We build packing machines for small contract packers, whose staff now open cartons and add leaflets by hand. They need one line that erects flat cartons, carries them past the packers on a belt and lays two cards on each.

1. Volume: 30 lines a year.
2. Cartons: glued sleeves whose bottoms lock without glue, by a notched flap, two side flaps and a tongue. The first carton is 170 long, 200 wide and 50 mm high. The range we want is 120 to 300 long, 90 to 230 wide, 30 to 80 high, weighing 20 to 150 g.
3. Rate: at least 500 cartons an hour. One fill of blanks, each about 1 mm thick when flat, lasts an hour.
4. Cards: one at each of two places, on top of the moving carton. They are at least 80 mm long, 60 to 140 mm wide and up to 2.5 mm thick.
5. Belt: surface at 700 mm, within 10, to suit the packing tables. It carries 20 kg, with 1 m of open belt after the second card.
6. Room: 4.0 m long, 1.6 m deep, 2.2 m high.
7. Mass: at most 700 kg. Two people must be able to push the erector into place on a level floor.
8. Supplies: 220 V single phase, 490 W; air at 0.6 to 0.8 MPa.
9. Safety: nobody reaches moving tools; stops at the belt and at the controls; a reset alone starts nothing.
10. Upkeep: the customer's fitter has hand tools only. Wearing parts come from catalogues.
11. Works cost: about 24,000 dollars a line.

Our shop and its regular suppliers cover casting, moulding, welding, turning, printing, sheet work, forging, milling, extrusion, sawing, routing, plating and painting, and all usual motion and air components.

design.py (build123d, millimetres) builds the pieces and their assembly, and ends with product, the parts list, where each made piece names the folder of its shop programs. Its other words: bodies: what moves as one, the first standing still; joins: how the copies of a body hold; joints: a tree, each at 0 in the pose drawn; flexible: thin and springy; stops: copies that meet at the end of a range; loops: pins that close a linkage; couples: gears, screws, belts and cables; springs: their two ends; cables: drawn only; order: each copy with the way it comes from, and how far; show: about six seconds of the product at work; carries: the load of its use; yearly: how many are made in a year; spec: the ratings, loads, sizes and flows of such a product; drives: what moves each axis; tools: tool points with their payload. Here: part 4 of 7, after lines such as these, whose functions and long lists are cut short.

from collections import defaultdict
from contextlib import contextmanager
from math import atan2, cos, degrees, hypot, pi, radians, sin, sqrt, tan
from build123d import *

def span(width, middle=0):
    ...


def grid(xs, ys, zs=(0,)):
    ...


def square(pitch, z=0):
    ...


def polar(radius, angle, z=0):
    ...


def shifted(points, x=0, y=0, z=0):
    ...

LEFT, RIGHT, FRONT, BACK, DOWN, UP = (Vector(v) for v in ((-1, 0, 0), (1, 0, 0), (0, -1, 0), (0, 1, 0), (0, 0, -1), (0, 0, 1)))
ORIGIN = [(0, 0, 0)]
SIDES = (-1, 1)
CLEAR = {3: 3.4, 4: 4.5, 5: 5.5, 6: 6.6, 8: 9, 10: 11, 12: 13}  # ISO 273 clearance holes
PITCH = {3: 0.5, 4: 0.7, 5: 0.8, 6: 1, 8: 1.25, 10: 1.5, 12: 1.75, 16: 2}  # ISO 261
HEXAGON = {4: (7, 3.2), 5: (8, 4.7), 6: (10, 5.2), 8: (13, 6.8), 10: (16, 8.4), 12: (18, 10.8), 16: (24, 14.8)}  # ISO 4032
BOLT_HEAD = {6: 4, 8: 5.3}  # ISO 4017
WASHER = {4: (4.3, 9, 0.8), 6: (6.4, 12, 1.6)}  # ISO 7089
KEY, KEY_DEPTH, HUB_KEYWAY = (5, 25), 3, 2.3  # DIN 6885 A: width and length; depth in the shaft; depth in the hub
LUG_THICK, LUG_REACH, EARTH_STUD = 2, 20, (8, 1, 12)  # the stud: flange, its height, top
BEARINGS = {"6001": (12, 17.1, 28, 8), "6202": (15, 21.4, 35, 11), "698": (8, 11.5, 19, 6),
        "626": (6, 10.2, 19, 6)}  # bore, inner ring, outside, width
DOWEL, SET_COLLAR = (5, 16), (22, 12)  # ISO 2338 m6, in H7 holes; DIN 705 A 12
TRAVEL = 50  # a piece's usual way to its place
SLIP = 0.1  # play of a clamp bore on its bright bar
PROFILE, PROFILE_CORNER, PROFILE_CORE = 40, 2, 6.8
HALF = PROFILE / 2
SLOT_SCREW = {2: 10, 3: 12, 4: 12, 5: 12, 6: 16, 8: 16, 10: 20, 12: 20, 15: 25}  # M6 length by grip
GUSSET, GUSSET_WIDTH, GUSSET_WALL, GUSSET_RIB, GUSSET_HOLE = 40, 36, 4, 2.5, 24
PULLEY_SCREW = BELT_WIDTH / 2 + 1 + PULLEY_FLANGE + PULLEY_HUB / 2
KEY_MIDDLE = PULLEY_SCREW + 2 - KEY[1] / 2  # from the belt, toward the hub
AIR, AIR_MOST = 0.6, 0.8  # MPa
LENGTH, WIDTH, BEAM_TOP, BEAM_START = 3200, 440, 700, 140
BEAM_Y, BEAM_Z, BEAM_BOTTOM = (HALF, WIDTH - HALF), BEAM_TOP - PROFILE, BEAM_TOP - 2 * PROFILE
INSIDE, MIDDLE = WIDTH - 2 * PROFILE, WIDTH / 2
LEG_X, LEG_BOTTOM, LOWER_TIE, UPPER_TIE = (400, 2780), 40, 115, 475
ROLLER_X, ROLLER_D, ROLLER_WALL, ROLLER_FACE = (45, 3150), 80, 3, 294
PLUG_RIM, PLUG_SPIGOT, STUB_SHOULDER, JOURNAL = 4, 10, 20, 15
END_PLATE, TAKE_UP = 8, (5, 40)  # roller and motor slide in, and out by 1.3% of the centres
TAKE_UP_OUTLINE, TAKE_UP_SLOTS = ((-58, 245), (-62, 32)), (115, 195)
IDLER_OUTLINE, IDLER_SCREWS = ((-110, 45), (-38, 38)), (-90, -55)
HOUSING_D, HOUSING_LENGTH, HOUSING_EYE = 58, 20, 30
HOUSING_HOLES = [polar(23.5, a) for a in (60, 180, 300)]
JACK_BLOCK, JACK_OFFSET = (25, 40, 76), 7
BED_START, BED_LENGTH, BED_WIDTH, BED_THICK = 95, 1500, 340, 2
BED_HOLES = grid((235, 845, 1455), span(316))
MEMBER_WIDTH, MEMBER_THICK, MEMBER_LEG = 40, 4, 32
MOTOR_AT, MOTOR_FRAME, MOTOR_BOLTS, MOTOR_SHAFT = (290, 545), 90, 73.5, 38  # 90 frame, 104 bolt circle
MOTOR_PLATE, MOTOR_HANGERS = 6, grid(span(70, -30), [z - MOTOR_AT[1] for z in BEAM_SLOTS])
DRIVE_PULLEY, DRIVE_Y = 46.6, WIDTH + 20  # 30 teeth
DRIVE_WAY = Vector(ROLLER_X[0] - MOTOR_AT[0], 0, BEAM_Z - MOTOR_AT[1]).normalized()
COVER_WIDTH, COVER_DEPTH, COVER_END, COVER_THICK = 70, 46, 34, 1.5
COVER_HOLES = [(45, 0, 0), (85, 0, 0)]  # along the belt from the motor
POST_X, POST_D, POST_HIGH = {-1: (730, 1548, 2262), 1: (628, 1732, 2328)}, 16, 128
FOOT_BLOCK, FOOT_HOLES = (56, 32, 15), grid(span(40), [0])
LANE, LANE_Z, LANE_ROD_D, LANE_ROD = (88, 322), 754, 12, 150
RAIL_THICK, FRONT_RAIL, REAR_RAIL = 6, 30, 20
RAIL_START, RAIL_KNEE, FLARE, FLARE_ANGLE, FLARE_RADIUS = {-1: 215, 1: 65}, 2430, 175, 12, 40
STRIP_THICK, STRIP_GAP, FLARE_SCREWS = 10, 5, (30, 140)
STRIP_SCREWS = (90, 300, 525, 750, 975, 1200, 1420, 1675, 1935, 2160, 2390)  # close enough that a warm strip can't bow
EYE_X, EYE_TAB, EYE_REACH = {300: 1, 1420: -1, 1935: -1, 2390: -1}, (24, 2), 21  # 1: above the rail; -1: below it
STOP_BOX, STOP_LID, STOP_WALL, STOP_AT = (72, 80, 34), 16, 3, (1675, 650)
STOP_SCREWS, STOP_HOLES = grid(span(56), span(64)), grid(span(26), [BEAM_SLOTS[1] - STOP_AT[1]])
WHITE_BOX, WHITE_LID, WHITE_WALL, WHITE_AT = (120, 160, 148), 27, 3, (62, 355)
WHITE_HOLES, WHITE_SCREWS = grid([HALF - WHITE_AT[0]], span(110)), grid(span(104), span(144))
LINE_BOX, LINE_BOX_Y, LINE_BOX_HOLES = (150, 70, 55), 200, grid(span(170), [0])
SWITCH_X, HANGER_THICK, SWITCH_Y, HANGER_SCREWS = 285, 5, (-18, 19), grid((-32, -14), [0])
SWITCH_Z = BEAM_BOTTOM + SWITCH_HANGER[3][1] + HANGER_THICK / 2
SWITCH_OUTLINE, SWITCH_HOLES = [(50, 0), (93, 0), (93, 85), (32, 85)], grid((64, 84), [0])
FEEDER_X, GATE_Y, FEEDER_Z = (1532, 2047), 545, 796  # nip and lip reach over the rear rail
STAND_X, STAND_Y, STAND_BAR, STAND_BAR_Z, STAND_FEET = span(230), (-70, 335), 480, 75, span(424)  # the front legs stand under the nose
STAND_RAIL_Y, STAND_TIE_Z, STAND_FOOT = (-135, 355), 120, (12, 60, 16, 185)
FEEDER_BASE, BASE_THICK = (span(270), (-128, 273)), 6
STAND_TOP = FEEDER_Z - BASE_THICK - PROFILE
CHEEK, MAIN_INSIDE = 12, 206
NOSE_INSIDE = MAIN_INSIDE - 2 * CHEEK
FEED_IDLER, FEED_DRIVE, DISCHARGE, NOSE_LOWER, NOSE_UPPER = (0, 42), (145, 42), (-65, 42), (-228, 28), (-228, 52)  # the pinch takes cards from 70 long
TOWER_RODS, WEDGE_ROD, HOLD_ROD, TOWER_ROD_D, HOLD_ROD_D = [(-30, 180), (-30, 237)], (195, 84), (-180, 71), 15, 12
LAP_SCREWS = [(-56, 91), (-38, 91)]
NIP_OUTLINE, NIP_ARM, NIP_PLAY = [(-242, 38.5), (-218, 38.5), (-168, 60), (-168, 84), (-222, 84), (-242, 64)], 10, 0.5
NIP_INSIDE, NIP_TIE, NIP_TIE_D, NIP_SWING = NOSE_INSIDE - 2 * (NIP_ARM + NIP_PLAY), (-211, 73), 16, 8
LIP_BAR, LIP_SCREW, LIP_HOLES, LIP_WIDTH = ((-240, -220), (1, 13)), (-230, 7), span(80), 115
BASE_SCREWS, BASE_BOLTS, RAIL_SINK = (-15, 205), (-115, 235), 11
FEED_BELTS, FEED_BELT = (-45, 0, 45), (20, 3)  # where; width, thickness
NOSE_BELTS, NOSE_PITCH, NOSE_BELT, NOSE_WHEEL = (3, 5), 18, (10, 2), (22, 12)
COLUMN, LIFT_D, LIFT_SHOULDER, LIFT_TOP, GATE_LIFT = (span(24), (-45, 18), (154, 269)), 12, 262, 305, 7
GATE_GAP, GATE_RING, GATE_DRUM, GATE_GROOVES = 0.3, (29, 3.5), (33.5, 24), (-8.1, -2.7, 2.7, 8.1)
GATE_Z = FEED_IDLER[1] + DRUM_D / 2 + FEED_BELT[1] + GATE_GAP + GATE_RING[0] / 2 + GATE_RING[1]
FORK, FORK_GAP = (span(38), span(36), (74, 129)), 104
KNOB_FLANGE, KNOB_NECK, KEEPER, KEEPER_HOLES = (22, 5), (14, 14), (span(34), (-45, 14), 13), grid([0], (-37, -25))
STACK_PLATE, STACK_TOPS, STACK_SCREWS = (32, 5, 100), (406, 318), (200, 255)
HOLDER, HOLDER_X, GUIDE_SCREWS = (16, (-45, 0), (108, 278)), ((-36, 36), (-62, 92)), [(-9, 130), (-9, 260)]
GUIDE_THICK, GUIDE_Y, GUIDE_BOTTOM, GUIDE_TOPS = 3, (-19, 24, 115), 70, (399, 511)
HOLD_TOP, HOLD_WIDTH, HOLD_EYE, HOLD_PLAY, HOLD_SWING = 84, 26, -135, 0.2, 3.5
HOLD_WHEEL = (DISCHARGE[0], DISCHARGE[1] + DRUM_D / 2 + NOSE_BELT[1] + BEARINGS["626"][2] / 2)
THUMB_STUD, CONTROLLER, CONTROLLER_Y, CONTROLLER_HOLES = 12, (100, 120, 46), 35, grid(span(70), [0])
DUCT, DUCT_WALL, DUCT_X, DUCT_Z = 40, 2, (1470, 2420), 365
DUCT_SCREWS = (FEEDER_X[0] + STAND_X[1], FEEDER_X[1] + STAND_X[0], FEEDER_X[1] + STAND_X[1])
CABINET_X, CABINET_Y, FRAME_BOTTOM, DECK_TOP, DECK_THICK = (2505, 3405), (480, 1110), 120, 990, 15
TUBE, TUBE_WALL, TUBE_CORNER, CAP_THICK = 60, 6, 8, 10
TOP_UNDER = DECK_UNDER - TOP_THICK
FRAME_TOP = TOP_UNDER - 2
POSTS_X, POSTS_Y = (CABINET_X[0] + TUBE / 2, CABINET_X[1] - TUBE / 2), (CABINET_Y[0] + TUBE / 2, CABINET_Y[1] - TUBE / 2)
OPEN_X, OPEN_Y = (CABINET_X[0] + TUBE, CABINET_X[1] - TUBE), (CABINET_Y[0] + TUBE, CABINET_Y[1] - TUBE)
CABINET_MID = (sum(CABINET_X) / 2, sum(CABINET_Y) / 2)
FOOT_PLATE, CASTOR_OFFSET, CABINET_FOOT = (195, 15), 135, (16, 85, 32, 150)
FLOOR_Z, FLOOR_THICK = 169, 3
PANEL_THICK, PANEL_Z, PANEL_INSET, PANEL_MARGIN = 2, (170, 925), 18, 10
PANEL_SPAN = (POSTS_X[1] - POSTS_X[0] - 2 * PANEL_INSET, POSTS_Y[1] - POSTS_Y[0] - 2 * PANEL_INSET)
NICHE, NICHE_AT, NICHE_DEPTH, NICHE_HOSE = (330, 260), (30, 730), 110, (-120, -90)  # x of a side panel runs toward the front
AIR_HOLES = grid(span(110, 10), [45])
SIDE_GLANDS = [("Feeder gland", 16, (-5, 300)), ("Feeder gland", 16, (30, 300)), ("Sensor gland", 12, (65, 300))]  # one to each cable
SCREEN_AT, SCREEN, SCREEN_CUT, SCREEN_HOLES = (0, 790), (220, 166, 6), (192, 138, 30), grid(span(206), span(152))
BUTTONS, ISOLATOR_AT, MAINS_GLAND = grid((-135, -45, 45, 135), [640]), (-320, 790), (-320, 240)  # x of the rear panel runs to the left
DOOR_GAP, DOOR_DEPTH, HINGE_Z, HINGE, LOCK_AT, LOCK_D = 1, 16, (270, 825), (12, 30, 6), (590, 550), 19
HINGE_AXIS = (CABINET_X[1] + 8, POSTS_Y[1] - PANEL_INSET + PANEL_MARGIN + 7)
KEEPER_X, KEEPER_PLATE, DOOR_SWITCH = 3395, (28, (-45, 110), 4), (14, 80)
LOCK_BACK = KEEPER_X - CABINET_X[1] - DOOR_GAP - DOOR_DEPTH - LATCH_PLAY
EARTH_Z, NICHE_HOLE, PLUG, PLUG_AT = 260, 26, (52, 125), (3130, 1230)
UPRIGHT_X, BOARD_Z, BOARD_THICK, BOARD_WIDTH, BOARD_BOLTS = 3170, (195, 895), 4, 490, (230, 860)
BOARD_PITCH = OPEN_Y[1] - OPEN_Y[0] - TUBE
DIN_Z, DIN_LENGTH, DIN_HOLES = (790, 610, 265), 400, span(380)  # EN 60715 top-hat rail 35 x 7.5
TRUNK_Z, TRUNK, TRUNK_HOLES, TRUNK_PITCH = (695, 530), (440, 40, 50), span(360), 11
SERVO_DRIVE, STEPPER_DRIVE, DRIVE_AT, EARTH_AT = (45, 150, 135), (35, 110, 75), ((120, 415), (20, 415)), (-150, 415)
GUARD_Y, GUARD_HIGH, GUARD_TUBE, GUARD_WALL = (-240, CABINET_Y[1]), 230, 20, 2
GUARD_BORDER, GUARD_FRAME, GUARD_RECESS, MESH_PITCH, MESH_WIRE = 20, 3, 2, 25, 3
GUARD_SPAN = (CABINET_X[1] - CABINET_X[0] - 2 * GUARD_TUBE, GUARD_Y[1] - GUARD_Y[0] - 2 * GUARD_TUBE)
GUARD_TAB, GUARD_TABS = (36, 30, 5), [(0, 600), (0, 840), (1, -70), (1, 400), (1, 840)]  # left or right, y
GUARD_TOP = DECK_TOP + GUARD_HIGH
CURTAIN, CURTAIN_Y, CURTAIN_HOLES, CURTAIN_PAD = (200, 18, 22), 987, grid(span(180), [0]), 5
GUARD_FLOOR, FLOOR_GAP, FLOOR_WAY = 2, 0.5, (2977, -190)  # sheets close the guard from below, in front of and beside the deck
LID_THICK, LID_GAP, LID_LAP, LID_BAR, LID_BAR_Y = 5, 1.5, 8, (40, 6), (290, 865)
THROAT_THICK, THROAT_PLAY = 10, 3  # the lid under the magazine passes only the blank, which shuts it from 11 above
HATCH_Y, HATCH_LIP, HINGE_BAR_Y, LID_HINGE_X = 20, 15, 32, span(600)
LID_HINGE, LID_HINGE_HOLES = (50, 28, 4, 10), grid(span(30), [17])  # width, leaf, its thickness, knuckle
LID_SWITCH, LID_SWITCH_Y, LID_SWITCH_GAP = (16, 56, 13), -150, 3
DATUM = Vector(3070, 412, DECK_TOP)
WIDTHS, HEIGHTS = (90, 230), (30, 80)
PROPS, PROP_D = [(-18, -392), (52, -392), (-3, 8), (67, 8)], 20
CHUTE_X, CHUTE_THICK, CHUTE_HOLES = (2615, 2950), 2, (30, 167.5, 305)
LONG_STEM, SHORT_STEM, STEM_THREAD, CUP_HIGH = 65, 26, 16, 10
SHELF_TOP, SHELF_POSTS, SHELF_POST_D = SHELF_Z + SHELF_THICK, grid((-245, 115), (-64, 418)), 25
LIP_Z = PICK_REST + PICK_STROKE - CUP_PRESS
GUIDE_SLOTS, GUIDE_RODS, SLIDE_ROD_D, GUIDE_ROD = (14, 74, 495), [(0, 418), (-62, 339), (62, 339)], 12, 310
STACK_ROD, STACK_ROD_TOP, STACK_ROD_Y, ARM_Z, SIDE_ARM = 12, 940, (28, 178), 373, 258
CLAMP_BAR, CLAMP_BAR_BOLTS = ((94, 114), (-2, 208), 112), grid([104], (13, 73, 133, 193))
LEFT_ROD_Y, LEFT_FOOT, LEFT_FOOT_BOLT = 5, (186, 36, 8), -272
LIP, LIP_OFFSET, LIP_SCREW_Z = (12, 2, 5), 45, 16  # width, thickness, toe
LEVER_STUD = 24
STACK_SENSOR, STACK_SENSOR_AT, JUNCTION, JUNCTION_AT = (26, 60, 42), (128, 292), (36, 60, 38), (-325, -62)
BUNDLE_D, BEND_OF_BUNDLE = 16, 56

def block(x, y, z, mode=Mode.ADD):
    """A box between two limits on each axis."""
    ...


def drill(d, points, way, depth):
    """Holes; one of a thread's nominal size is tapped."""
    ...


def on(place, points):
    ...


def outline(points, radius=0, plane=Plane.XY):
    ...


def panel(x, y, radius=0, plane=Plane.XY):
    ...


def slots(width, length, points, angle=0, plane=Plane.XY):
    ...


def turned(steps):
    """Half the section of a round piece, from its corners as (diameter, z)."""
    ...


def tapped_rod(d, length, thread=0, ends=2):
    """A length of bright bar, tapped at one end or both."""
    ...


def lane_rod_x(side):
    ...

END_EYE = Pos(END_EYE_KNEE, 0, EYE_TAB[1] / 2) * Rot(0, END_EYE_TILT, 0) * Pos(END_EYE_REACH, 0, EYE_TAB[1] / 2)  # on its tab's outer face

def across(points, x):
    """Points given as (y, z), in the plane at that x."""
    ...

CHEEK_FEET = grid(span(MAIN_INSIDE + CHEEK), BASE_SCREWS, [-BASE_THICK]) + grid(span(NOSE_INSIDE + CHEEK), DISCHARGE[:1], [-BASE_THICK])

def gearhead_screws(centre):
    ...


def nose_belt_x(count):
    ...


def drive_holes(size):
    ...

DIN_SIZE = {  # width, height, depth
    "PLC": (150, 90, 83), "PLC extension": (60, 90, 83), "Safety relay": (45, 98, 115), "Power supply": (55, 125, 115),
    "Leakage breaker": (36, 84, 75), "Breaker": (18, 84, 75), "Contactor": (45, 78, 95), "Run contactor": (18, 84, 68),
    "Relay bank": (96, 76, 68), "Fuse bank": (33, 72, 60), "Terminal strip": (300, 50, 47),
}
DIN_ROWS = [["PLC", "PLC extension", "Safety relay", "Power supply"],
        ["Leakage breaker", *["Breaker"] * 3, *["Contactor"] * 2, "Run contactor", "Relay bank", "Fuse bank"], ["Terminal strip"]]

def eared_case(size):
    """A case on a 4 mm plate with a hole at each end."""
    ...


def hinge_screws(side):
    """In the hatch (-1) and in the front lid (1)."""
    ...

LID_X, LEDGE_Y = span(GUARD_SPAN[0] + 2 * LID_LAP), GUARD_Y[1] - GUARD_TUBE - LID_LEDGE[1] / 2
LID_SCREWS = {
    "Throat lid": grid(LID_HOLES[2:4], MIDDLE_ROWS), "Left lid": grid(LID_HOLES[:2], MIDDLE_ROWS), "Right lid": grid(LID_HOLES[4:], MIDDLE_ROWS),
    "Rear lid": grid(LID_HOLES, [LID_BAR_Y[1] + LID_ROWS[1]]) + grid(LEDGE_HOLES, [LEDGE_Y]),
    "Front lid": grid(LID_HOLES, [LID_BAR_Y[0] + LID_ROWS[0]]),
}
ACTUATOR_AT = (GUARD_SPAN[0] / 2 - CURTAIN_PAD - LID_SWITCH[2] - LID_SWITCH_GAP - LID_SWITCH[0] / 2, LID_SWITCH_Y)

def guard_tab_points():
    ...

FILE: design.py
def make_rod_lip():
    wide, thick, toe = LIP
    with BuildPart() as part:
        extrude(panel((-STACK_ROD / 2 - toe, STACK_ROD / 2), span(wide), 2), -thick)
        drill(CLEAR[4], ORIGIN, DOWN, thick)
    return part.part


def make_stack_rod():
    with BuildPart() as part:
        block(span(STACK_ROD), span(STACK_ROD), (0, STACK_ROD_TOP - LIP_Z))
        drill(4, ORIGIN, UP, 14)
    return part.part


def make_side_arm():
    return tapped_rod(SLIDE_ROD_D, SIDE_ARM)


def make_clamp_bar():
    x, y, high = CLAMP_BAR
    with BuildPart() as part:
        extrude(panel(y, (0, high), 3, Plane.YZ.offset(x[0])), x[1] - x[0])
        drill(SLIDE_ROD_D + SLIP, grid([x[0]], STACK_ROD_Y, [ARM_Z - SHELF_TOP]), RIGHT, x[1] - x[0])
        drill(6, grid([sum(x) / 2], STACK_ROD_Y, [high]), DOWN, high + SHELF_TOP - ARM_Z)
        drill(8, CLAMP_BAR_BOLTS, UP, 24)
    return part.part


def make_left_rod_foot():
    length, wide, thick = LEFT_FOOT
    with BuildPart() as part:
        extrude(panel((-length, 0), span(wide), 4), thick)
        extrude(slots(CLEAR[6], WIDTHS[1] - WIDTHS[0], [(LEFT_FOOT_BOLT + STACK_ROD + sum(WIDTHS) / 2, 0)]), thick, mode=Mode.SUBTRACT)
    return part.part


def make_clamp_lever():
    with BuildPart() as part:
        revolve(turned([(0, -LEVER_STUD), (6, -LEVER_STUD), (6, 0), (10, 0), (14, 8), (14, 24), (0, 25)]), Axis.Z)
        extrude(outline([(0, 13), (52, 27), (52, 33), (0, 24)], 2, Plane.XZ), 4, both=True)
    return part.part


def make_stack_sensor():
    return eared_case(STACK_SENSOR)


def make_junction_box():
    return eared_case(JUNCTION)


def make_cable_tie():
    with BuildPart() as part:
        Cylinder(BUNDLE_D / 2 + 1, 3.6)
        block((BUNDLE_D / 2, BUNDLE_D / 2 + 5), span(5), span(5))
        Hole(BUNDLE_D / 2)
    return part.part


# ---- Where each copy goes, on which body, and in which order

places, bodies, order = defaultdict(list), defaultdict(list, frame=[]), []
joins, joints, couples, loops, stops, drives, springs, cables, tools = ([] for _ in range(9))
earths = {}  # name: body, the lug's tail, the way that it points, and the way off its face
bench = {"origin": Vector(), "body": "frame", "steps": order}


@contextmanager
def working(**state):
    """Sets the origin of a unit, the body or the list of steps for what follows."""
    before = dict(bench)
    bench.update(state)
    yield
    bench.update(before)


@contextmanager
def group(name, way, travel=TRAVEL, **how):
    """What follows is built aside, and comes in as one from that way."""
    steps = []
    with working(steps=steps):
        yield
    bench["steps"] += [{"group": name, "steps": steps}, {"put": ["@" + name], **(how or {"from": tuple(way), "travel": travel})}]


def here(point):
    return tuple(round(v, 4) for v in bench["origin"] + Vector(point))


def pose(point, z=UP, x=None):
    return Location(Plane(point, x_dir=x or (BACK if abs(z.X) > 0.9 else RIGHT - z * z.X), z_dir=z))


def add_copy(piece, place, body=None):
    places[piece].append(Pos(bench["origin"]) * place)
    name = f"{piece}-{len(places[piece])}"
    bodies[body or bench["body"]].append(name)
    return name


def step(names, way, travel=TRAVEL, **how):
    bench["steps"].append({"put": names, **({"from": tuple(way), "travel": travel} if way else {}), **how})
    return names


def put(piece, place, way=UP, body=None, **how):
    return step([add_copy(piece, place, body)], way, **how)[0]


def put_unit(parts, place, way, **how):
    """The parts of one bought unit, as (piece, body)."""
    return step([add_copy(piece, place, body) for piece, body in parts], way, **how)


def screws(size, points, way, kind="Cap screw", travel=None, **how):
    """way points from the work to the head."""
    names = [add_copy(f"{kind} {size}", pose(p, way)) for p in points]
    return step(names, None, **how) if how else step(names, way, travel or float(size.partition("x")[2] or 0) + 30)


def nuts(size, points, way, kind="Nut", travel=None):
    return screws(size, points, way, kind, travel)


def set_screw(d, length, axis_point, way, radius):
    """Its tip bears at that radius from the point."""
    return screws(f"M{d}x{length}", [Vector(axis_point) + way * (radius + length)], way, "Set screw")[0]


def washered(size, points, way, travel=None):
    """Cap screws on plain washers; the points lie on the work."""
    d = int(size[1:].partition("x")[0])
    screws(f"M{d}", points, way, "Washer", travel)
    return screws(size, [Vector(p) + way * WASHER[d][2] for p in points], way, travel=travel)


def dowels(points, way, work):
    """Pressed half their length into the work."""
    for point in points:
        joins.append([put("Dowel", pose(Vector(point) - way * DOWEL[1] / 2, way), way), work, "press"])


def keyed_pulley(piece, bore, centre, axis, side, way):
    """Key, pulley and set screw; the key lies on that side of the shaft."""
    put("Parallel key", pose(centre + axis * KEY_MIDDLE + side * (bore / 2 - KEY_DEPTH), side, axis), side, travel=10)
    pulley = put(piece, pose(centre, axis, side), way)
    set_screw(5, 6, centre + axis * PULLEY_SCREW, side, bore / 2 - KEY_DEPTH + KEY[0])
    return pulley


def earth_lug(name, point, way, tail):
    put("Earth lug", pose(point, way, tail), way)
    earths[name] = bench["body"], Vector(here(point)) + tail * LUG_REACH + way * LUG_THICK / 2, tail, way


def earth_stud(name, point, way, tail, metal):
    weld(put("Earth stud", pose(point, way), way), metal)
    earth_lug(name, point + way * EARTH_STUD[1], way, tail)
    nuts("M6", [point + way * (EARTH_STUD[1] + LUG_THICK)], way)


def earth_on_slot(name, point, way, along):
    slot_nuts([point], way, along)
    earth_lug(name, point, way, along)
    slot_screws([point], way, LUG_THICK)


def slot_nuts(points, way, along):
    for p in points:
        put("Slot nut", pose(p, way, along), way, travel=15, turn={"at": here(p), "axis": tuple(way), "angle": 90})


def slot_screws(points, way, grip):
    return screws(f"M6x{SLOT_SCREW[grip]}", [Vector(p) + way * grip for p in points], way, travel=60)


def on_slots(piece, place, points, way, along, grip):
    """A piece screwed to slot nuts; the points lie on the profile's face."""
    slot_nuts(points, way, along)
    name = put(piece, place, way)
    slot_screws(points, way, grip)
    return name


def corner_bracket(corner, a, b):
    legs = [([Vector(corner) + along * GUSSET_HOLE], way, along) for along, way in ((a, b), (b, a))]
    for leg in legs:
        slot_nuts(*leg)
    put("Corner bracket", pose(corner, b, a), (a + b).normalized())
    for points, way, _ in legs:
        slot_screws(points, way, GUSSET_WALL)


def bearing(number, point, axis, way, inner, outer="frame"):
    """It stands on the point, along the axis."""
    return put_unit([(f"Bearing {number} inner ring", inner), (f"Bearing {number} outer ring", outer)], pose(point, axis), way)


def joint(name, kind, point, axis, limits=None, on="frame", **more):
    joints.append({"name": name, "type": kind, "on": on, "moves": name, "at": here(point), "axis": tuple(axis),
            **({"range": limits} if limits else {}), **more})


def drive(name, by, rated, peak, speed):
    drives.append({"joint": name, "by": by, "rated": rated, "peak": peak, "speed": speed, "brake": False})


def air_force(bore, rod=0):
    return AIR * pi / 4 * (bore**2 - rod**2)


def stroke(name, point, axis, length, cylinder, bore, speed, on="frame"):
    """An air cylinder's slide, which ends at its own caps."""
    joint(name, "slide", point, axis, (0, length), on)
    stops.extend({"joint": name, "at": end, "between": cylinder} for end in (0, length))
    drive(name, cylinder, round(air_force(bore)), round(air_force(bore) * AIR_MOST / AIR), speed)


def weld(name, *others):
    joins.extend([name, other, "weld"] for other in others)
    return name


def conveyor_frame():
    for x in LEG_X:
        for y in BEAM_Y:
            put("Conveyor leg", Pos(x, y, LEG_BOTTOM))
            with group(f"foot {x} {y}", DOWN):
                put("Conveyor foot", Pos(x, y, 0))
                nuts("M12", [(x, y, LEG_BOTTOM - HEXAGON[12][1])], UP)
        for z in (LOWER_TIE, UPPER_TIE):
            put("Cross tie", pose((x, PROFILE, z), BACK), LEFT)
        for y, inward in ((PROFILE, BACK), (WIDTH - PROFILE, FRONT)):
            corner_bracket((x, y, LOWER_TIE + HALF), inward, UP)
            corner_bracket((x, y, UPPER_TIE - HALF), inward, DOWN)
        corner_bracket((x, PROFILE, LOWER_TIE - HALF), BACK, DOWN)
    put("Long tie", pose((LEG_X[0] + HALF, MIDDLE, LOWER_TIE), RIGHT), DOWN)
    for x, inward in ((LEG_X[0] + HALF, RIGHT), (LEG_X[1] - HALF, LEFT)):
        corner_bracket((x, MIDDLE - HALF, LOWER_TIE), inward, FRONT)
    for y in BEAM_Y:
        put("Side beam", pose((BEAM_START, y, BEAM_Z), RIGHT))
        for x, way in ((LEG_X[0], LEFT), (LEG_X[0], RIGHT), (LEG_X[1], LEFT)):
            corner_bracket(Vector(x, y, BEAM_BOTTOM) + way * HALF, way, DOWN)


def roller(name, x, ends):
    tube = put("Roller tube", pose((x, MIDDLE - ROLLER_FACE / 2 + PLUG_RIM, BEAM_Z), BACK), body=name)
    stubs = [weld(put(piece, pose(Vector(x, MIDDLE, BEAM_Z) + way * ROLLER_FACE / 2, way, LEFT), way, name), tube) for piece,
            way in zip(ends, (FRONT, BACK))]
    joint(name, "hinge", (x, MIDDLE, BEAM_Z), FRONT)
    return tube, stubs


def conveyor_belt():
    beds = [Pos(BED_START, MIDDLE, BEAM_TOP - BED_THICK), Pos(BED_START + 2 * BED_LENGTH + 1, MIDDLE, BEAM_TOP - BED_THICK) * Rot(0, 0, 180)]
    faces = [(Vector(0, MIDDLE, BEAM_Z) + way * INSIDE / 2, way) for way in (FRONT, BACK)]
    for bed in beds:
        for p in on(bed, BED_HOLES[::2]):
            for face, way in faces:
                slot_nuts([face + (p.X, 0, HALF)], -way, RIGHT)
            put("Cross member", Pos(p.X, MIDDLE, p.Z))
            for face, way in faces:
                slot_screws([face + (p.X, 0, HALF)], -way, MEMBER_THICK)
    for y, inward in zip(BEAM_Y, (BACK, FRONT)):
        block_at = pose((BEAM_START, y, BEAM_Z), LEFT, inward)
        jack = Vector(BEAM_START - JACK_BLOCK[0], y, BEAM_Z) + inward * JACK_OFFSET
        with group(f"jack {y:.0f}", LEFT, 80):
            put("Jack block", block_at)
            nuts("M8", [jack], LEFT)
            screws("M8x100", [(ROLLER_X[0] + HOUSING_D / 2 + BOLT_HEAD[8], jack.Y, BEAM_Z)], LEFT, "Hex bolt")
        screws("M8x40", on(block_at, grid([0], span(PROFILE), [JACK_BLOCK[0]])), LEFT)
    tubes = []
    for name, x, plate, holes in (("conveyor", ROLLER_X[0], "Take-up plate", TAKE_UP_SLOTS), ("idler", ROLLER_X[1], "Idler plate", IDLER_SCREWS)):
        points = [(shifted(grid(holes, [0], span(PROFILE)), x, face.Y, BEAM_Z), -way) for face, way in faces]
        for slot_points, way in points:
            slot_nuts(slot_points, way, RIGHT)
        with group(name + " roller", LEFT if name == "conveyor" else RIGHT):
            tube, stubs = roller(name, x, ("Drive roller end", "Pulley roller end") if name == "conveyor" else ("Idler end", "Idler end"))
            tubes.append(tube)
            for (face, way), stub in zip(faces, stubs):
                plate_at = pose((x, max(face.Y, face.Y - way.Y * END_PLATE), BEAM_Z), FRONT)
                if name == "conveyor":
                    seat = face + (x, 0, 0)
                    put(plate, plate_at, way)
                    joins.append([bearing("6202", seat, way, way, name)[0], stub, "press"])
                    housing = pose(seat, way)
                    put("Bearing housing", housing, way)
                    screws("M5x25", on(housing, shifted(HOUSING_HOLES, z=HOUSING_LENGTH)), way)
                else:
                    housing = pose(face + (x, 0, 0) - way * (END_PLATE + HOUSING_LENGTH), way)
                    joins.append([bearing("6202", housing.position, way, way, name)[0], stub, "press"])
                    with group(f"idler side {face.Y:.0f}", way):
                        put(plate, plate_at)
                        put("Bearing housing", housing, -way)
                        screws("M5x25", on(housing, HOUSING_HOLES), -way, "Button screw")
        for slot_points, way in points:
            if name == "conveyor":
                washered("M6x20", [Vector(p) + way * END_PLATE for p in slot_points], way)
            else:
                slot_screws(slot_points, way, END_PLATE)
    for bed in beds:
        put("Slider bed", bed)
        screws("M4x6", on(bed, shifted(BED_HOLES, z=BED_THICK)), UP, "Button screw")
    belt = put("Conveyor belt", pose((ROLLER_X[0], MIDDLE, BEAM_Z), FRONT), None, in_place="threaded")
    couples.append({"follows": "idler", "drive": "conveyor", "between": tubes[::-1], "belt": belt})


def conveyor_drive():
    flange = pose((MOTOR_AT[0], WIDTH, MOTOR_AT[1]), BACK)
    plate = pose((MOTOR_AT[0], WIDTH + MOTOR_PLATE, MOTOR_AT[1]), FRONT)
    hangers = on(plate, shifted(MOTOR_HANGERS, z=MOTOR_PLATE))
    on_slots("Motor plate", plate, hangers, BACK, RIGHT, MOTOR_PLATE)
    motor = put_unit([("Conveyor gearmotor", "frame"), ("Conveyor motor shaft", "conveyor motor")], flange * Rot(0, 0, 180), FRONT)
    screws("M6x16", on(flange, square(MOTOR_BOLTS, MOTOR_PLATE)), BACK)
    centres = Vector(MOTOR_AT[0], DRIVE_Y, MOTOR_AT[1]), Vector(ROLLER_X[0], DRIVE_Y, BEAM_Z)
    pulleys = []
    for centre, name in zip(centres, ("conveyor motor", "conveyor")):
        with working(body=name):
            pulleys.append(keyed_pulley("Drive pulley", JOURNAL, centre, BACK, UP, BACK))
    belt = put("Drive belt", pose(centres[0], BACK, DRIVE_WAY), None, in_place="wound")  # endless, laid on while the motor is slid in
    cover = pose((MOTOR_AT[0], WIDTH + COVER_DEPTH, MOTOR_AT[1]), BACK, DRIVE_WAY)
    for p in on(cover, COVER_HOLES):
        put("Cover pillar", pose((p.X, WIDTH + MOTOR_PLATE, p.Z), BACK), BACK)
    put("Drive cover", cover, BACK)
    screws("M5x45", on(cover, COVER_HOLES), BACK)
    joint("conveyor motor", "hinge", centres[0], FRONT)
    couples.append({"follows": "conveyor", "drive": "conveyor motor", "between": pulleys[::-1], "belt": belt})
    drive("conveyor motor", motor, 10, 14, 310)


def footed_post(foot, post, d, x, y, outward):
    place = pose((x, y, BEAM_TOP), UP, UP.cross(outward))
    on_slots(foot, place, on(place, FOOT_HOLES), UP, RIGHT, FOOT_BLOCK[2])
    put(post, place)
    set_screw(5, 6, (x, y, BEAM_TOP + FOOT_BLOCK[2] / 2), outward, d / 2)


def eye_places(x):
    """Of a tab on the rear rail, and of its eye."""
    tab = pose((x, LANE[1] + STRIP_THICK + RAIL_THICK, LANE_Z), BACK, UP * EYE_X[x])
    return tab, tab * (END_EYE if EYE_X[x] > 0 else Pos(EYE_REACH, 0, EYE_TAB[1]))


def lane():
    for side, y, rail, rail_y in ((-1, BEAM_Y[0], "Front rail", LANE[0] - RAIL_THICK / 2),
            (1, BEAM_Y[1], "Rear rail", LANE[1] + STRIP_THICK + RAIL_THICK / 2)):
        outward = BACK * side
        for x, rod_x in zip(POST_X[side], lane_rod_x(side)):
            footed_post("Lane post foot", "Lane post", POST_D, x, y, outward)
            put("Cross clamp", pose((x, y, LANE_Z), UP, LEFT * side))
            set_screw(6, 8, (x, y, LANE_Z), RIGHT * side, POST_D / 2)
            put("Lane rod", pose((rod_x, rail_y + side * RAIL_THICK / 2, LANE_Z), outward), outward)
            set_screw(6, 8, (rod_x, y, LANE_Z), UP, LANE_ROD_D / 2)
        put(rail, Pos(RAIL_KNEE, rail_y, LANE_Z))
        screws("M5x16", [(x, rail_y - side * RAIL_THICK / 2, LANE_Z) for x in lane_rod_x(side)], -outward, "Countersunk screw")
    flare = Pos(RAIL_KNEE, rail_y, LANE_Z) * Rot(0, 0, FLARE_ANGLE)
    flare_back = Vector(polar(1, 90 + FLARE_ANGLE))
    put("Wear strip", Pos(RAIL_KNEE, rail_y - RAIL_THICK / 2, LANE_Z))
    put("Entry strip", flare * Pos(0, -RAIL_THICK / 2))
    washered("M4x16", on(flare, grid(FLARE_SCREWS, [RAIL_THICK / 2])), flare_back)
    for x in STRIP_SCREWS:
        point = Vector(x, rail_y + RAIL_THICK / 2, LANE_Z)
        if x in EYE_X:
            tab, eye = eye_places(x)
            behind = Plane(eye).z_dir
            put("End eye tab" if EYE_X[x] > 0 else "Eye tab", tab, BACK)
            screws("M4x16", [point + BACK * EYE_TAB[1]], BACK)
            put("End eye" if EYE_X[x] > 0 else "Photo eye", eye, behind)
            nuts("M12x1", on(eye, [(0, 0, -EYE_TAB[1])]), -behind, "Thin nut")
        else:
            washered("M4x16", [point], BACK)


def conveyor_boxes():
    stop = pose((STOP_AT[0], 0, STOP_AT[1]), FRONT)
    on_slots("Stop box", stop, on(stop, STOP_HOLES), FRONT, RIGHT, STOP_WALL)
    cover = stop * Pos(0, 0, STOP_BOX[2])
    step([add_copy("Stop box lid", cover), add_copy("Stop button", cover * Pos(0, 0, STOP_LID))], FRONT)
    screws("M4x20", on(cover, shifted(STOP_SCREWS, z=STOP_LID - 4)), FRONT)
    hanger = Pos(SWITCH_X, BEAM_Y[0], BEAM_BOTTOM)
    on_slots("Switch hanger", hanger, on(hanger, HANGER_SCREWS), DOWN, RIGHT, HANGER_THICK)
    switch = Pos(SWITCH_X, BEAM_Y[0], SWITCH_Z)
    put("Motor switch", switch, FRONT)
    screws("M5x12", on(switch, shifted(SWITCH_HOLES, z=-HANGER_THICK)), DOWN, "Button screw")
    box = pose((LEG_X[1] - HALF, LINE_BOX_Y, UPPER_TIE), LEFT)
    on_slots("Line junction box", box, on(box, LINE_BOX_HOLES), LEFT, BACK, 4)
    box = pose((LEG_X[0] - HALF, *WHITE_AT), LEFT)
    on_slots("White box", box, on(box, WHITE_HOLES), LEFT, UP, WHITE_WALL)
    put("White box lid", box * Pos(0, 0, WHITE_BOX[2]), LEFT)
    screws("M4x16", on(box, shifted(WHITE_SCREWS, z=WHITE_BOX[2] + 6)), LEFT)
    earth_on_slot("conveyor", Vector(LEG_X[1] - HALF, WIDTH - 85, UPPER_TIE), LEFT, FRONT)


def feeder_stand():
    for y in STAND_Y:
        put("Stand bar", pose((0, y, STAND_BAR_Z), RIGHT, UP))
        for x in STAND_FEET:
            with group(f"foot {here((x, y, 0))[:2]}", DOWN, 150):
                put("Stand foot", Pos(x, y, 0))
                nuts("M12", [(x, y, STAND_BAR_Z - HALF - HEXAGON[12][1])], UP, travel=150)
        nuts("M12", grid(STAND_FEET, [y], [STAND_BAR_Z + HALF]), UP, travel=100)
        for x, inward in zip(STAND_X, (RIGHT, LEFT)):
            put("Stand leg", pose((x, y, STAND_TOP), DOWN))
            corner_bracket(Vector(x, y, STAND_BAR_Z + HALF) + inward * HALF, inward, UP)
    for x, outward in zip(STAND_X, (LEFT, RIGHT)):
        put("Stand tie", pose((x, STAND_Y[0] + HALF, STAND_TIE_Z), BACK), outward)
        for y, inward in zip(STAND_Y, (BACK, FRONT)):
            corner_bracket(Vector(x, y, STAND_TIE_Z + HALF) + inward * HALF, inward, UP)
        put("Stand rail", pose((x, STAND_RAIL_Y[0], STAND_TOP + HALF), BACK, UP))
    screws("M8x45", grid(STAND_X, STAND_Y, [STAND_TOP + PROFILE - RAIL_SINK]), UP)


def feeder_gate(name):
    gate, knob = name + " gate", name + " gate knob"
    fork_top = FORK[2][1]
    with working(body=gate):
        put("Gate drum", pose((0, 0, GATE_Z), RIGHT))
        rings = [put("Gate ring", pose((x, 0, GATE_Z), RIGHT), None, in_place="opened") for x in GATE_GROOVES]  # stretched on
        put("Gate fork", Pos())
        put("Washer M6", pose((FORK[0][0], 0, GATE_Z), LEFT), LEFT)
        screws("M6x40", [(FORK[0][0] - WASHER[6][2], 0, GATE_Z)], LEFT, "Button screw")
        shaft = put("Lift shaft", Pos())
    spring = put("Gate spring", Pos(0, 0, fork_top), travel=200)
    column = put("Gate column", Pos(), travel=200)
    nut = put("Gate knob", Pos(0, 0, COLUMN[2][1]), body=knob)
    put("Knob keeper", Pos(0, 0, COLUMN[2][1]), FRONT)
    screws("M4x20", shifted(KEEPER_HOLES, z=COLUMN[2][1] + KEEPER[2]), UP)
    joint(knob, "hinge", (0, 0, COLUMN[2][1]), DOWN, [lift * 360 / PITCH[8] for lift in (-GATE_GAP, GATE_LIFT)], holds_by=[nut, column])
    joint(gate, "slide", (0, 0, fork_top), UP, (-GATE_GAP, GATE_LIFT))
    couples.append({"follows": gate, "drive": knob, "ratio": PITCH[8] / 360, "between": [shaft, nut]})
    springs.append({"copy": spring, "from": [gate, here((0, 0, fork_top))], "to": ["frame", here((0, 0, COLUMN[2][0]))]})
    stops.append({"joint": gate, "at": GATE_LIFT, "between": [shaft, nut]})
    return rings


def feeder_hold_down(name, roller_piece):
    """Hold-down arm and nip frame swing on one rod, each by itself; the card lifts them."""
    arm, frame, nip, half = name + " hold-down", name + " nip frame", name + " nip", NIP_INSIDE / 2
    put("Hold-down rod", pose((-NOSE_INSIDE / 2, *HOLD_ROD), RIGHT))
    with working(body=arm):
        put("Hold-down arm", Pos(), LEFT, travel=120)
        put("Photo eye", Pos(0, HOLD_EYE, HOLD_TOP))
        for way in (LEFT, RIGHT):
            face = Vector(0, *HOLD_WHEEL) + way * HOLD_WIDTH / 2
            put("Washer M6", pose(face, way), way)
            wheel = put("Bearing 626", pose(face + way * WASHER[6][2], way), way)  # its outer ring rolls on the card; one piece
            screws("M6x16", [face + way * (WASHER[6][2] + BEARINGS["626"][3])], way, "Button screw")
    for way in (LEFT, RIGHT):
        centre = Vector(0, *HOLD_ROD) + way * ((HOLD_WIDTH + SET_COLLAR[1]) / 2 + HOLD_PLAY)
        put("Set collar", pose(centre, way, UP), way, travel=100)
        set_screw(6, 8, centre, UP, HOLD_ROD_D / 2)
    with working(body=frame):
        put("Left nip arm", Pos(-half, 0, 0), LEFT)
        put("Nip tie", pose((-half, *NIP_TIE), RIGHT))
        screws("M6x25", across([NIP_TIE], -half - NIP_ARM), LEFT, "Countersunk screw")
        with group(nip + " roller", RIGHT):
            roller = put(roller_piece, pose((0, *NOSE_UPPER), RIGHT), body=nip)
            for way in (LEFT, RIGHT):
                joins.append([bearing("698", Vector(0, *NOSE_UPPER) + way * half, way, way, nip, frame)[0], roller, "press"])
        put("Right nip arm", Pos(half, 0, 0), RIGHT)
        screws("M6x25", across([NIP_TIE], half + NIP_ARM), RIGHT, "Countersunk screw")
    joint(arm, "hinge", (0, *HOLD_ROD), RIGHT, (0, HOLD_SWING), holds_by="load")
    joint(frame, "hinge", (0, *HOLD_ROD), LEFT, (0, NIP_SWING), holds_by="load")
    joint(nip, "hinge", (0, *NOSE_UPPER), RIGHT, on=frame)
    return wheel, roller

def feeder_head(k):
    name = f"feeder {k + 1}"
    main, nose = MAIN_INSIDE / 2, NOSE_INSIDE / 2
    nose_piece = ("Narrow nose roller", "Wide nose roller")[k]
    shafts = [("feed", "Feed drive roller", FEED_DRIVE, "6001", main), ("feed idler", "Feed idler roller", FEED_IDLER, "6001", main),
            ("discharge", "Discharge roller", DISCHARGE, "6001", nose), ("nose", nose_piece, NOSE_LOWER, "698", nose)]

    def cheek_screws(side):
        out = RIGHT * side
        screws("M6x25", across([*TOWER_RODS, WEDGE_ROD], side * (main + CHEEK)), out)
        screws("M5x20", across(LAP_SCREWS, side * (main + CHEEK)), out)
        screws("M5x25", across([LIP_SCREW, HOLD_ROD], side * main), out)

    for cheek, role, centre, inside, rated, speed in (("Left main cheek", "feed", FEED_DRIVE, main, 1.3, 900),
            ("Left nose cheek", "discharge", DISCHARGE, nose, 1.3, 930)):
        put(cheek, Pos(-inside, 0, 0), RIGHT)
        gearhead, *_, output = put_unit([("Feeder gearhead", "frame"), ("Feeder motor", "frame"), ("Motor rating plate", "frame"),
                ("Feeder output", f"{name} {role}")], pose((-inside - CHEEK, *centre), RIGHT), LEFT)
        screws("M5x20", across(gearhead_screws(centre), -inside), RIGHT)
        drive(f"{name} {role}", [gearhead, output], rated, 1.6, speed)
    rollers = {}
    for role, piece, centre, number, inside in shafts:
        with group(f"{name} {role} roller", RIGHT):  # its bearings are pressed on at the bench, by their inner rings, and slide into the cheeks
            rollers[role] = put(piece, pose((0, *centre), RIGHT), body=f"{name} {role}")
            for way in (LEFT, RIGHT):
                joins.append([bearing(number, Vector(0, *centre) + way * inside, way, way, f"{name} {role}")[0], rollers[role], "press"])
        joint(f"{name} {role}", "hinge", (0, *centre), RIGHT)
    # The belts are endless, and are stretched over the rollers' free ends
    feed_belts = [put("Feed belt", pose((x, 0, 0), RIGHT), None, in_place="wound") for x in FEED_BELTS]
    nose_belts = [put("Discharge belt", pose((x, 0, 0), RIGHT), None, in_place="wound") for x in nose_belt_x(NOSE_BELTS[k])]
    couples.append({"follows": name + " feed idler", "drive": name + " feed", "between": [rollers["feed idler"], rollers["feed"]],
            "belt": feed_belts[1]})
    # The nip roller has no drive: it idles on the belts and the card.
    couples.append({"follows": name + " nose", "drive": name + " discharge", "between": [rollers["nose"], rollers["discharge"]],
            "belt": nose_belts[1]})
    with group(name + " lip", DOWN):
        put("Lip bar", Pos())
        put("Discharge lip", Pos(), DOWN)
        screws("M4x10", grid(LIP_HOLES, [LIP_SCREW[0]], [LIP_BAR[1][0] - 1.5]), DOWN, "Button screw")
    with group(name + " hold-down", UP):
        wheel, nip = feeder_hold_down(name, ("Narrow nip roller", "Wide nip roller")[k])
    under_wheel = nose_belts[NOSE_BELTS[k] // 2 + 1]
    stops.extend({"joint": f"{name} {role}", "at": 0, "between": [copy, under_wheel]} for role, copy in (("hold-down", wheel), ("nip frame", nip)))
    with group(name + " wedge", UP):
        put("Tower rod", pose((-main, *WEDGE_ROD), RIGHT))
        put("Wedge", Pos(), RIGHT, travel=130)
        put("Thumb screw", pose((0, WEDGE_ROD[0] + TOWER_ROD_D / 2 + THUMB_STUD, WEDGE_ROD[1]), BACK), BACK)
    with group(name + " tower", UP, 150):
        rings = feeder_gate(name)
        put(("Tall stack plate", "Short stack plate")[k], Pos(0, COLUMN[1][1], 0), BACK)
        screws("M3x10", grid([0], [COLUMN[1][1] + STACK_PLATE[1]], STACK_SCREWS), BACK, "Countersunk screw")
        for centre in TOWER_RODS:
            put("Tower rod", pose((-main, *centre), RIGHT), RIGHT, travel=130)
            set_screw(5, 8, (0, *centre), FRONT, TOWER_ROD_D / 2)
        for side, x, guide in zip(SIDES, HOLDER_X[k], (("Side guide", "Side guide"), ("Tall side guide", "Low side guide"))[k]):
            with group(f"{name} guide {side}", RIGHT * side, 200):
                put("Guide holder", Pos(x, 0, 0))
                put(guide, Pos(x - side * (HOLDER[0] + GUIDE_THICK) / 2, 0, 0), LEFT * side)
                screws("M4x10", across(GUIDE_SCREWS, x - side * (HOLDER[0] / 2 + GUIDE_THICK)), LEFT * side, "Button screw")
            for y, z in TOWER_RODS:
                put("Thumb screw", pose((x, y - TOWER_ROD_D / 2 - THUMB_STUD, z), FRONT), FRONT)
    stops.append({"joint": name + " gate", "at": -GATE_GAP, "between": [rings[1], feed_belts[1]]})
    cheek_screws(-1)
    put("Right nose cheek", Pos(nose, 0, 0), RIGHT)
    put("Right main cheek", Pos(main, 0, 0), RIGHT)
    cheek_screws(1)
    put("Feeder base", Pos(), DOWN)
    screws("M5x16", CHEEK_FEET, DOWN, "Countersunk screw")


def feeders():
    for k, x in enumerate(FEEDER_X):
        with group(f"feeder {k + 1}", BACK, 600):
            with working(origin=Vector(x, GATE_Y, 0)):
                feeder_stand()
            with working(origin=Vector(x, GATE_Y, FEEDER_Z)):
                bolts = grid(STAND_X, BASE_BOLTS, [-BASE_THICK])
                slot_nuts(bolts, UP, BACK)
                with group(f"head {k + 1}", UP):
                    feeder_head(k)
                slot_screws(bolts, UP, BASE_THICK)
                way = (RIGHT, LEFT)[k]
                box = pose(Vector(0, CONTROLLER_Y, -BASE_THICK - HALF) + way * (STAND_X[1] + HALF), way)
                on_slots("Feeder controller", box, on(box, CONTROLLER_HOLES), way, BACK, 10)
                earth_on_slot(f"feeder {k + 1}", box.position + BACK * CONTROLLER[0], way, FRONT)
    face = GATE_Y + STAND_Y[1] + HALF
    points = grid(DUCT_SCREWS, [face], [DUCT_Z])
    slot_nuts(points, BACK, UP)
    put("Cable duct", pose((DUCT_X[0], face + DUCT / 2, DUCT_Z), RIGHT), BACK)
    washered("M6x12", shifted(points, y=DUCT_WALL), BACK, 60)


def cabinet_frame():
    corners = [(POSTS_X[0], POSTS_Y[0]), (POSTS_X[1], POSTS_Y[0]), (POSTS_X[1], POSTS_Y[1]), (POSTS_X[0], POSTS_Y[1])]
    posts = [put("Corner post", Pos(x, y, FRAME_BOTTOM) * Rot(0, 0, 90 * k)) for k, (x, y) in enumerate(corners)]
    for post, (x, y) in zip(posts, corners):
        weld(put("Deck pad", Pos(x, y, TOP_UNDER - CAP_THICK)), post)
    rails = []
    for z in (FRAME_BOTTOM + TUBE / 2, FRAME_TOP - TUBE / 2):
        for y, ends, way in ((POSTS_Y[0], posts[:2], FRONT), (POSTS_Y[1], posts[2:], BACK)):
            rails.append(weld(put("Long frame rail", pose((OPEN_X[0], y, z), RIGHT, FRONT), way), *ends))
        for x, ends, way in ((POSTS_X[0], posts[::3], LEFT), (POSTS_X[1], posts[1:3], RIGHT)):
            rails.append(weld(put("Short frame rail", pose((x, OPEN_Y[0], z), BACK), way), *ends))
    floor = weld(put("Cabinet floor", Pos(*CABINET_MID, FLOOR_Z), DOWN), *rails[:4])
    for y, lower, upper in zip(span(BOARD_PITCH, CABINET_MID[1]), rails[:2], rails[4:6]):
        weld(put("Board upright", Pos(UPRIGHT_X, y, FLOOR_Z + FLOOR_THICK), LEFT, travel=100), floor, lower, upper)
    earth_stud("frame", Vector(OPEN_X[1] - 40, CABINET_MID[1] - 120, FLOOR_Z + FLOOR_THICK), UP, BACK, floor)
    for post, (x, y) in zip(posts, corners):
        plate = pose((x, y, FRAME_BOTTOM), UP, RIGHT if x < CABINET_MID[0] else LEFT)
        weld(put("Foot plate", plate, DOWN), post, rails[y > CABINET_MID[1]])
    keeper = pose((KEEPER_X, OPEN_Y[0], LOCK_AT[1]), RIGHT)
    weld(put("Door keeper", keeper, BACK), posts[1])
    switch = on(keeper, [DOOR_SWITCH])[0]
    put("Door switch", pose(switch, LEFT), LEFT, travel=90)
    nuts("M12x1", [switch + RIGHT * KEEPER_PLATE[2]], RIGHT, "Thin nut")
    door, face = "door", Vector(CABINET_X[1] + DOOR_GAP + DOOR_DEPTH, *LOCK_AT)
    knuckles = [Pos(*HINGE_AXIS, z) for z in HINGE_Z]
    bases = [weld(put("Hinge base", place, RIGHT), posts[2]) for place in knuckles]
    with group("door", RIGHT):
        leaf = put("Door", pose((CABINET_X[1], CABINET_MID[1], 0), RIGHT), body=door)
        for place in knuckles:
            weld(put("Hinge cap", place, BACK, door), leaf)
        with working(body=door):
            earth_stud(door, Vector(face.X - PANEL_THICK, OPEN_Y[1] - 90, EARTH_Z + 100), LEFT, DOWN, leaf)
        joins.append([put("Door gasket", pose((CABINET_X[1], CABINET_MID[1], 0), RIGHT), LEFT, door), leaf, "glue"])
        lock = put_unit([("Lock body", door), ("Lock plug", "door lock")], pose(face, RIGHT), RIGHT)
        put("Lock nut", pose(face + LEFT * PANEL_THICK, LEFT), LEFT, door)
    for place, base in zip(knuckles, bases):
        joins.append([put("Hinge pin", place, travel=70), base, "press"])
    with working(body="door lock"):
        put("Lock tongue", pose(face + RIGHT * LOCK_BACK, RIGHT), LEFT, travel=80)
        screws("M5x10", [face + RIGHT * (LOCK_BACK - 3)], LEFT, "Button screw", travel=80)
    joint(door, "hinge", (*HINGE_AXIS, HINGE_Z[0]), UP, (0, 170), after={"door lock": 90}, holds_by="hand")
    joint("door lock", "hinge", face, RIGHT, (0, 90), on=door, holds_by=lock)
    for x, y in corners:
        under = FRAME_BOTTOM - FOOT_PLATE[1]
        with group(f"cabinet foot {x} {y}", DOWN):
            put("Cabinet foot", Pos(x, y, 0))
            nuts("M16", [(x, y, under - HEXAGON[16][1])], UP, travel=70)
        put_unit([("Castor fork", "frame"), ("Castor wheel", "frame")], Pos(x + (CASTOR_OFFSET if x < CABINET_MID[0] else -CASTOR_OFFSET), y, under),
                DOWN)


BOARD = Plane((UPRIGHT_X + TUBE / 2 + BOARD_THICK, CABINET_MID[1], 0), x_dir=BACK, z_dir=RIGHT).location
DIN_AT = {}


def switchgear():
    with group("switchgear", UP, FRAME_TOP - BOARD_Z[0] + 20):
        put("Mounting board", BOARD)
        for z, row in zip(DIN_Z, DIN_ROWS):
            rail = put("DIN rail", BOARD * Pos(0, z), RIGHT)
            screws("M4x6", on(BOARD, grid(DIN_HOLES, [z], [1])), RIGHT, "Button screw")
            x = -DIN_LENGTH / 2 + 30
            for name in row:
                wide = DIN_SIZE[name][0]
                device = put(name, BOARD * Pos(x + wide / 2, z), BACK, travel=DIN_LENGTH)
                joins.append([device, rail, "clamp"])
                DIN_AT[device] = (x + wide / 2, z, DIN_SIZE[name][1] / 2)
                x += wide + 4
        for z in TRUNK_Z:
            put("Wiring duct", BOARD * Pos(0, z), RIGHT, travel=140)
            screws("M4x6", on(BOARD, grid(TRUNK_HOLES, [z], [2])), RIGHT, "Button screw", travel=60)
        for piece, size, at in zip(("Servo drive", "Stepper drive"), (SERVO_DRIVE, STEPPER_DRIVE), DRIVE_AT):
            eared(piece, size, BOARD * Pos(*at), RIGHT, 8)
        earth = on(BOARD, [EARTH_AT])[0]
        earth_lug("board", earth, RIGHT, DOWN)
        screws("M6x12", [earth + RIGHT * LUG_THICK], RIGHT)
        nuts("M6", [earth + LEFT * BOARD_THICK], LEFT)
    screws("M6x10", on(BOARD, grid(span(BOARD_PITCH), BOARD_BOLTS)), RIGHT)


def eared(piece, size, place, way, length=12):
    put(piece, place, way)
    screws(f"M4x{length}", on(place, shifted(drive_holes(size), z=4)), way, travel=size[2] + 20)


def through_panel(piece, nut, place, point, outward):
    face = on(place, [(*point[:2], PANEL_THICK)])[0]
    put(piece, pose(face, outward), outward)
    put(nut, pose(face - outward * PANEL_THICK, -outward), -outward)


PANELS = {way: Plane(at, x_dir=UP.cross(way), z_dir=way).location for way,
        at in ((FRONT, (CABINET_MID[0], CABINET_Y[0], 0)), (BACK, (CABINET_MID[0], CABINET_Y[1], 0)), (LEFT, (CABINET_X[0], CABINET_MID[1], 0)))}


def panel_screws(way, pitch):
    screws("M5x8", on(PANELS[way], grid(span(pitch), PANEL_Z, [PANEL_THICK])), way, "Button screw")


def rear_panel():
    with group("rear panel", BACK):
        rear = PANELS[BACK]
        earth_stud("rear panel", on(rear, [(MAINS_GLAND[0] + 40, EARTH_Z + 50)])[0], FRONT, DOWN, put("Rear panel", rear))
        put("Touch screen", rear * Pos(*SCREEN_AT, PANEL_THICK), BACK)
        screws("M4x6", on(rear, shifted(SCREEN_HOLES, *SCREEN_AT)), FRONT)
        for piece, point in zip((*["Push button"] * 3, "Rear stop button", "Isolator"), (*BUTTONS, ISOLATOR_AT)):
            through_panel(piece, "Button nut", rear, point, BACK)
        through_panel("Cable gland", "Gland nut", rear, MAINS_GLAND, BACK)
    panel_screws(BACK, PANEL_SPAN[0])
    put("Mains plug", pose((*PLUG_AT, PLUG[0] / 2), LEFT))


def cabinet_panels():
    with group("front panel", FRONT):
        earth_stud("front panel", on(PANELS[FRONT], [(PANEL_SPAN[0] / 2 - 100, EARTH_Z)])[0], BACK, DOWN, put("Front panel", PANELS[FRONT]))
    panel_screws(FRONT, PANEL_SPAN[0])
    with group("left panel", LEFT, 140):
        left = PANELS[LEFT]
        sheet = put("Left panel", left)
        niche = left * Pos(*NICHE_AT, -NICHE_DEPTH)
        weld(put("Air niche", niche, RIGHT), sheet)
        earth_stud("left panel", on(left, [(NICHE_AT[0] - 100, EARTH_Z)])[0], RIGHT, DOWN, sheet)
        put("Niche grommet", niche * Pos(NICHE_HOSE), LEFT)
        put("Air unit", niche, LEFT, travel=130)
        screws("M5x12", on(niche, shifted(AIR_HOLES, z=4)), LEFT, travel=130)
        nuts("M5", on(niche, shifted(AIR_HOLES, z=-PANEL_THICK)), RIGHT)
        for piece, _, point in SIDE_GLANDS:
            through_panel(piece, piece + " nut", left, point, LEFT)
    panel_screws(LEFT, PANEL_SPAN[1])


def cabinet():
    with group("cabinet", BACK, 300):
        cabinet_frame()
        switchgear()
        cabinet_panels()


HATCH_SWITCH = pose((CABINET_X[1] - GUARD_TUBE - CURTAIN_PAD, LID_SWITCH_Y, GUARD_TOP - GUARD_TUBE / 2), LEFT, UP)


def guard():
    middle = Vector(CABINET_MID[0], sum(GUARD_Y) / 2, DECK_TOP + GUARD_HIGH / 2)
    reach_x, reach_y, rise = (GUARD_SPAN[0] + GUARD_TUBE) / 2, (GUARD_SPAN[1] + GUARD_TUBE) / 2, (GUARD_HIGH - GUARD_TUBE) / 2
    with group("guard", UP, 260):
        posts = {(i, j): put("Guard post", Pos(middle + (i * reach_x, j * reach_y, 0))) for i in SIDES for j in SIDES}
        lower, upper = {}, {}
        for way in (FRONT, BACK, LEFT, RIGHT):
            end = abs(way.Y) > 0.5
            centre = middle + way * (reach_y if end else reach_x)
            ends = [post for (i, j), post in posts.items() if way.dot(Vector(i, j, 0)) > 0]
            rails = [weld(put("Guard end rail" if end else "Guard side rail", pose(centre + UP * rise * k, RIGHT, FRONT) if end
                    else pose(centre + UP * rise * k, BACK, -way), way), *ends) for k in SIDES]
            place = pose(centre + way * (GUARD_TUBE / 2 - GUARD_RECESS - GUARD_FRAME), way)
            frame = weld(put("End mesh frame" if end else "Side mesh frame", place, way), *rails, *ends)
            weld(put("End mesh" if end else "Side mesh", place, -way), frame)
            lower[way], upper[way] = rails
        for (k, _), point in zip(GUARD_TABS, guard_tab_points()):
            weld(put("Guard tab", pose(point, UP, (RIGHT, LEFT)[k]), DOWN), lower[(LEFT, RIGHT)[k]])
        for piece, y in (("Hinge bar", HINGE_BAR_Y), *[("Lid bar", y) for y in LID_BAR_Y]):
            weld(put(piece, Pos(middle.X, y, GUARD_TOP)), upper[LEFT], upper[RIGHT])
        weld(put("Lid ledge", Pos(middle.X, LEDGE_Y, GUARD_TOP)), upper[BACK])
        weld(put("Switch pad", HATCH_SWITCH, LEFT), upper[RIGHT])
        for piece, way in (("Front guard floor", FRONT), ("Side guard floor", LEFT)):
            weld(put(piece, Pos(0, 0, DECK_TOP), DOWN), lower[way])
        curtains = {way: pose(Vector(middle.X, CURTAIN_Y, middle.Z + rise) - way * (GUARD_SPAN[0] / 2 - CURTAIN_PAD), way) for way in (LEFT, RIGHT)}
        for way, place in curtains.items():
            weld(put("Curtain pad", place, way), upper[-way])
        for (i, j), post in posts.items():
            for way in (UP, DOWN) if j < 0 else (UP,):
                joins.append([put("Tube cap", pose(middle + (i * reach_x, j * reach_y, 0) + way * GUARD_HIGH / 2, way), way), post, "press"])
        for way, place in curtains.items():
            put("Light curtain", place, way)
            screws("M4x8", on(place, shifted(CURTAIN_HOLES, z=4)), way)
        eared("Hatch switch", LID_SWITCH, HATCH_SWITCH, LEFT, 8)
        put("Niche grommet", Pos(*FLOOR_WAY, DECK_TOP))
    screws("M6x16", shifted(guard_tab_points(), z=GUARD_TAB[2]), UP, travel=260)


def lids():
    top, leaf = Pos(CABINET_MID[0], 0, GUARD_TOP), LID_THICK + LID_HINGE[2]
    ways_out = [[(0, 620, 0)], [(-340, 0, 0)], [(240, 0, 0)], [(0, 0, 40)], [(0, 0, 20), (0, -540, 0)]]
    for (piece, holes), path in zip(LID_SCREWS.items(), ways_out):
        put(piece, top, None, path=path)
        thick, size = (THROAT_THICK, "M5x16") if piece == "Throat lid" else (LID_THICK, "M5x10")
        screws(size, on(top, shifted(holes, z=thick)), UP, "Button screw")
    pins = on(top, grid(LID_HINGE_X, [HATCH_Y], [LID_THICK + LID_HINGE[3] / 2]))
    with working(body="hatch"), group("hatch", UP):
        put("Hatch", top)
        hinges = [put_unit([("Hatch hinge base", "frame"), ("Hatch hinge leaf", "hatch")], Pos(pin), UP) for pin in pins]
        screws("M5x16", on(top, shifted(hinge_screws(-1), z=leaf)), UP, "Button screw")
        nuts("M5", on(top, hinge_screws(-1)), DOWN)
        actuator = top * pose((*ACTUATOR_AT, 0), DOWN)
        put("Hatch actuator", actuator, DOWN)
        washered("M4x16", on(actuator, shifted(drive_holes(LID_SWITCH), z=-LID_THICK)), UP)
        nuts("M4", on(actuator, shifted(drive_holes(LID_SWITCH), z=4)), DOWN)
    screws("M5x16", on(top, shifted(hinge_screws(1), z=leaf)), UP, "Button screw")
    joint("hatch", "hinge", pins[0], LEFT, (0, 90), holds_by=hinges[0])
    stops.append({"joint": "hatch", "at": 90, "between": hinges[0]})


def chute():
    for piece, y in zip(("Front chute cheek", "Rear chute cheek"), BEAM_Y):
        on_slots(piece, Pos(CHUTE_X[0], 0, BEAM_TOP), grid([CHUTE_X[0] + x for x in CHUTE_HOLES], [y], [BEAM_TOP]), UP, RIGHT, CHUTE_THICK)
    for x, y, _ in shifted(PROPS, *DATUM):
        footed_post("Prop foot", "Deck prop", PROP_D, x, y, FRONT)


def cup(stem, piece, point, high, nut_under=0):
    name = put(stem, Pos(point), travel=90)
    rubber = put(piece, Pos(Vector(point) + UP * (high - CUP_HIGH)))
    joins.append([rubber, name, "press"])  # stretched over the stem's barb
    if nut_under:
        nuts("M10", [Vector(point) + DOWN * nut_under], DOWN, "Thin nut")
    return rubber
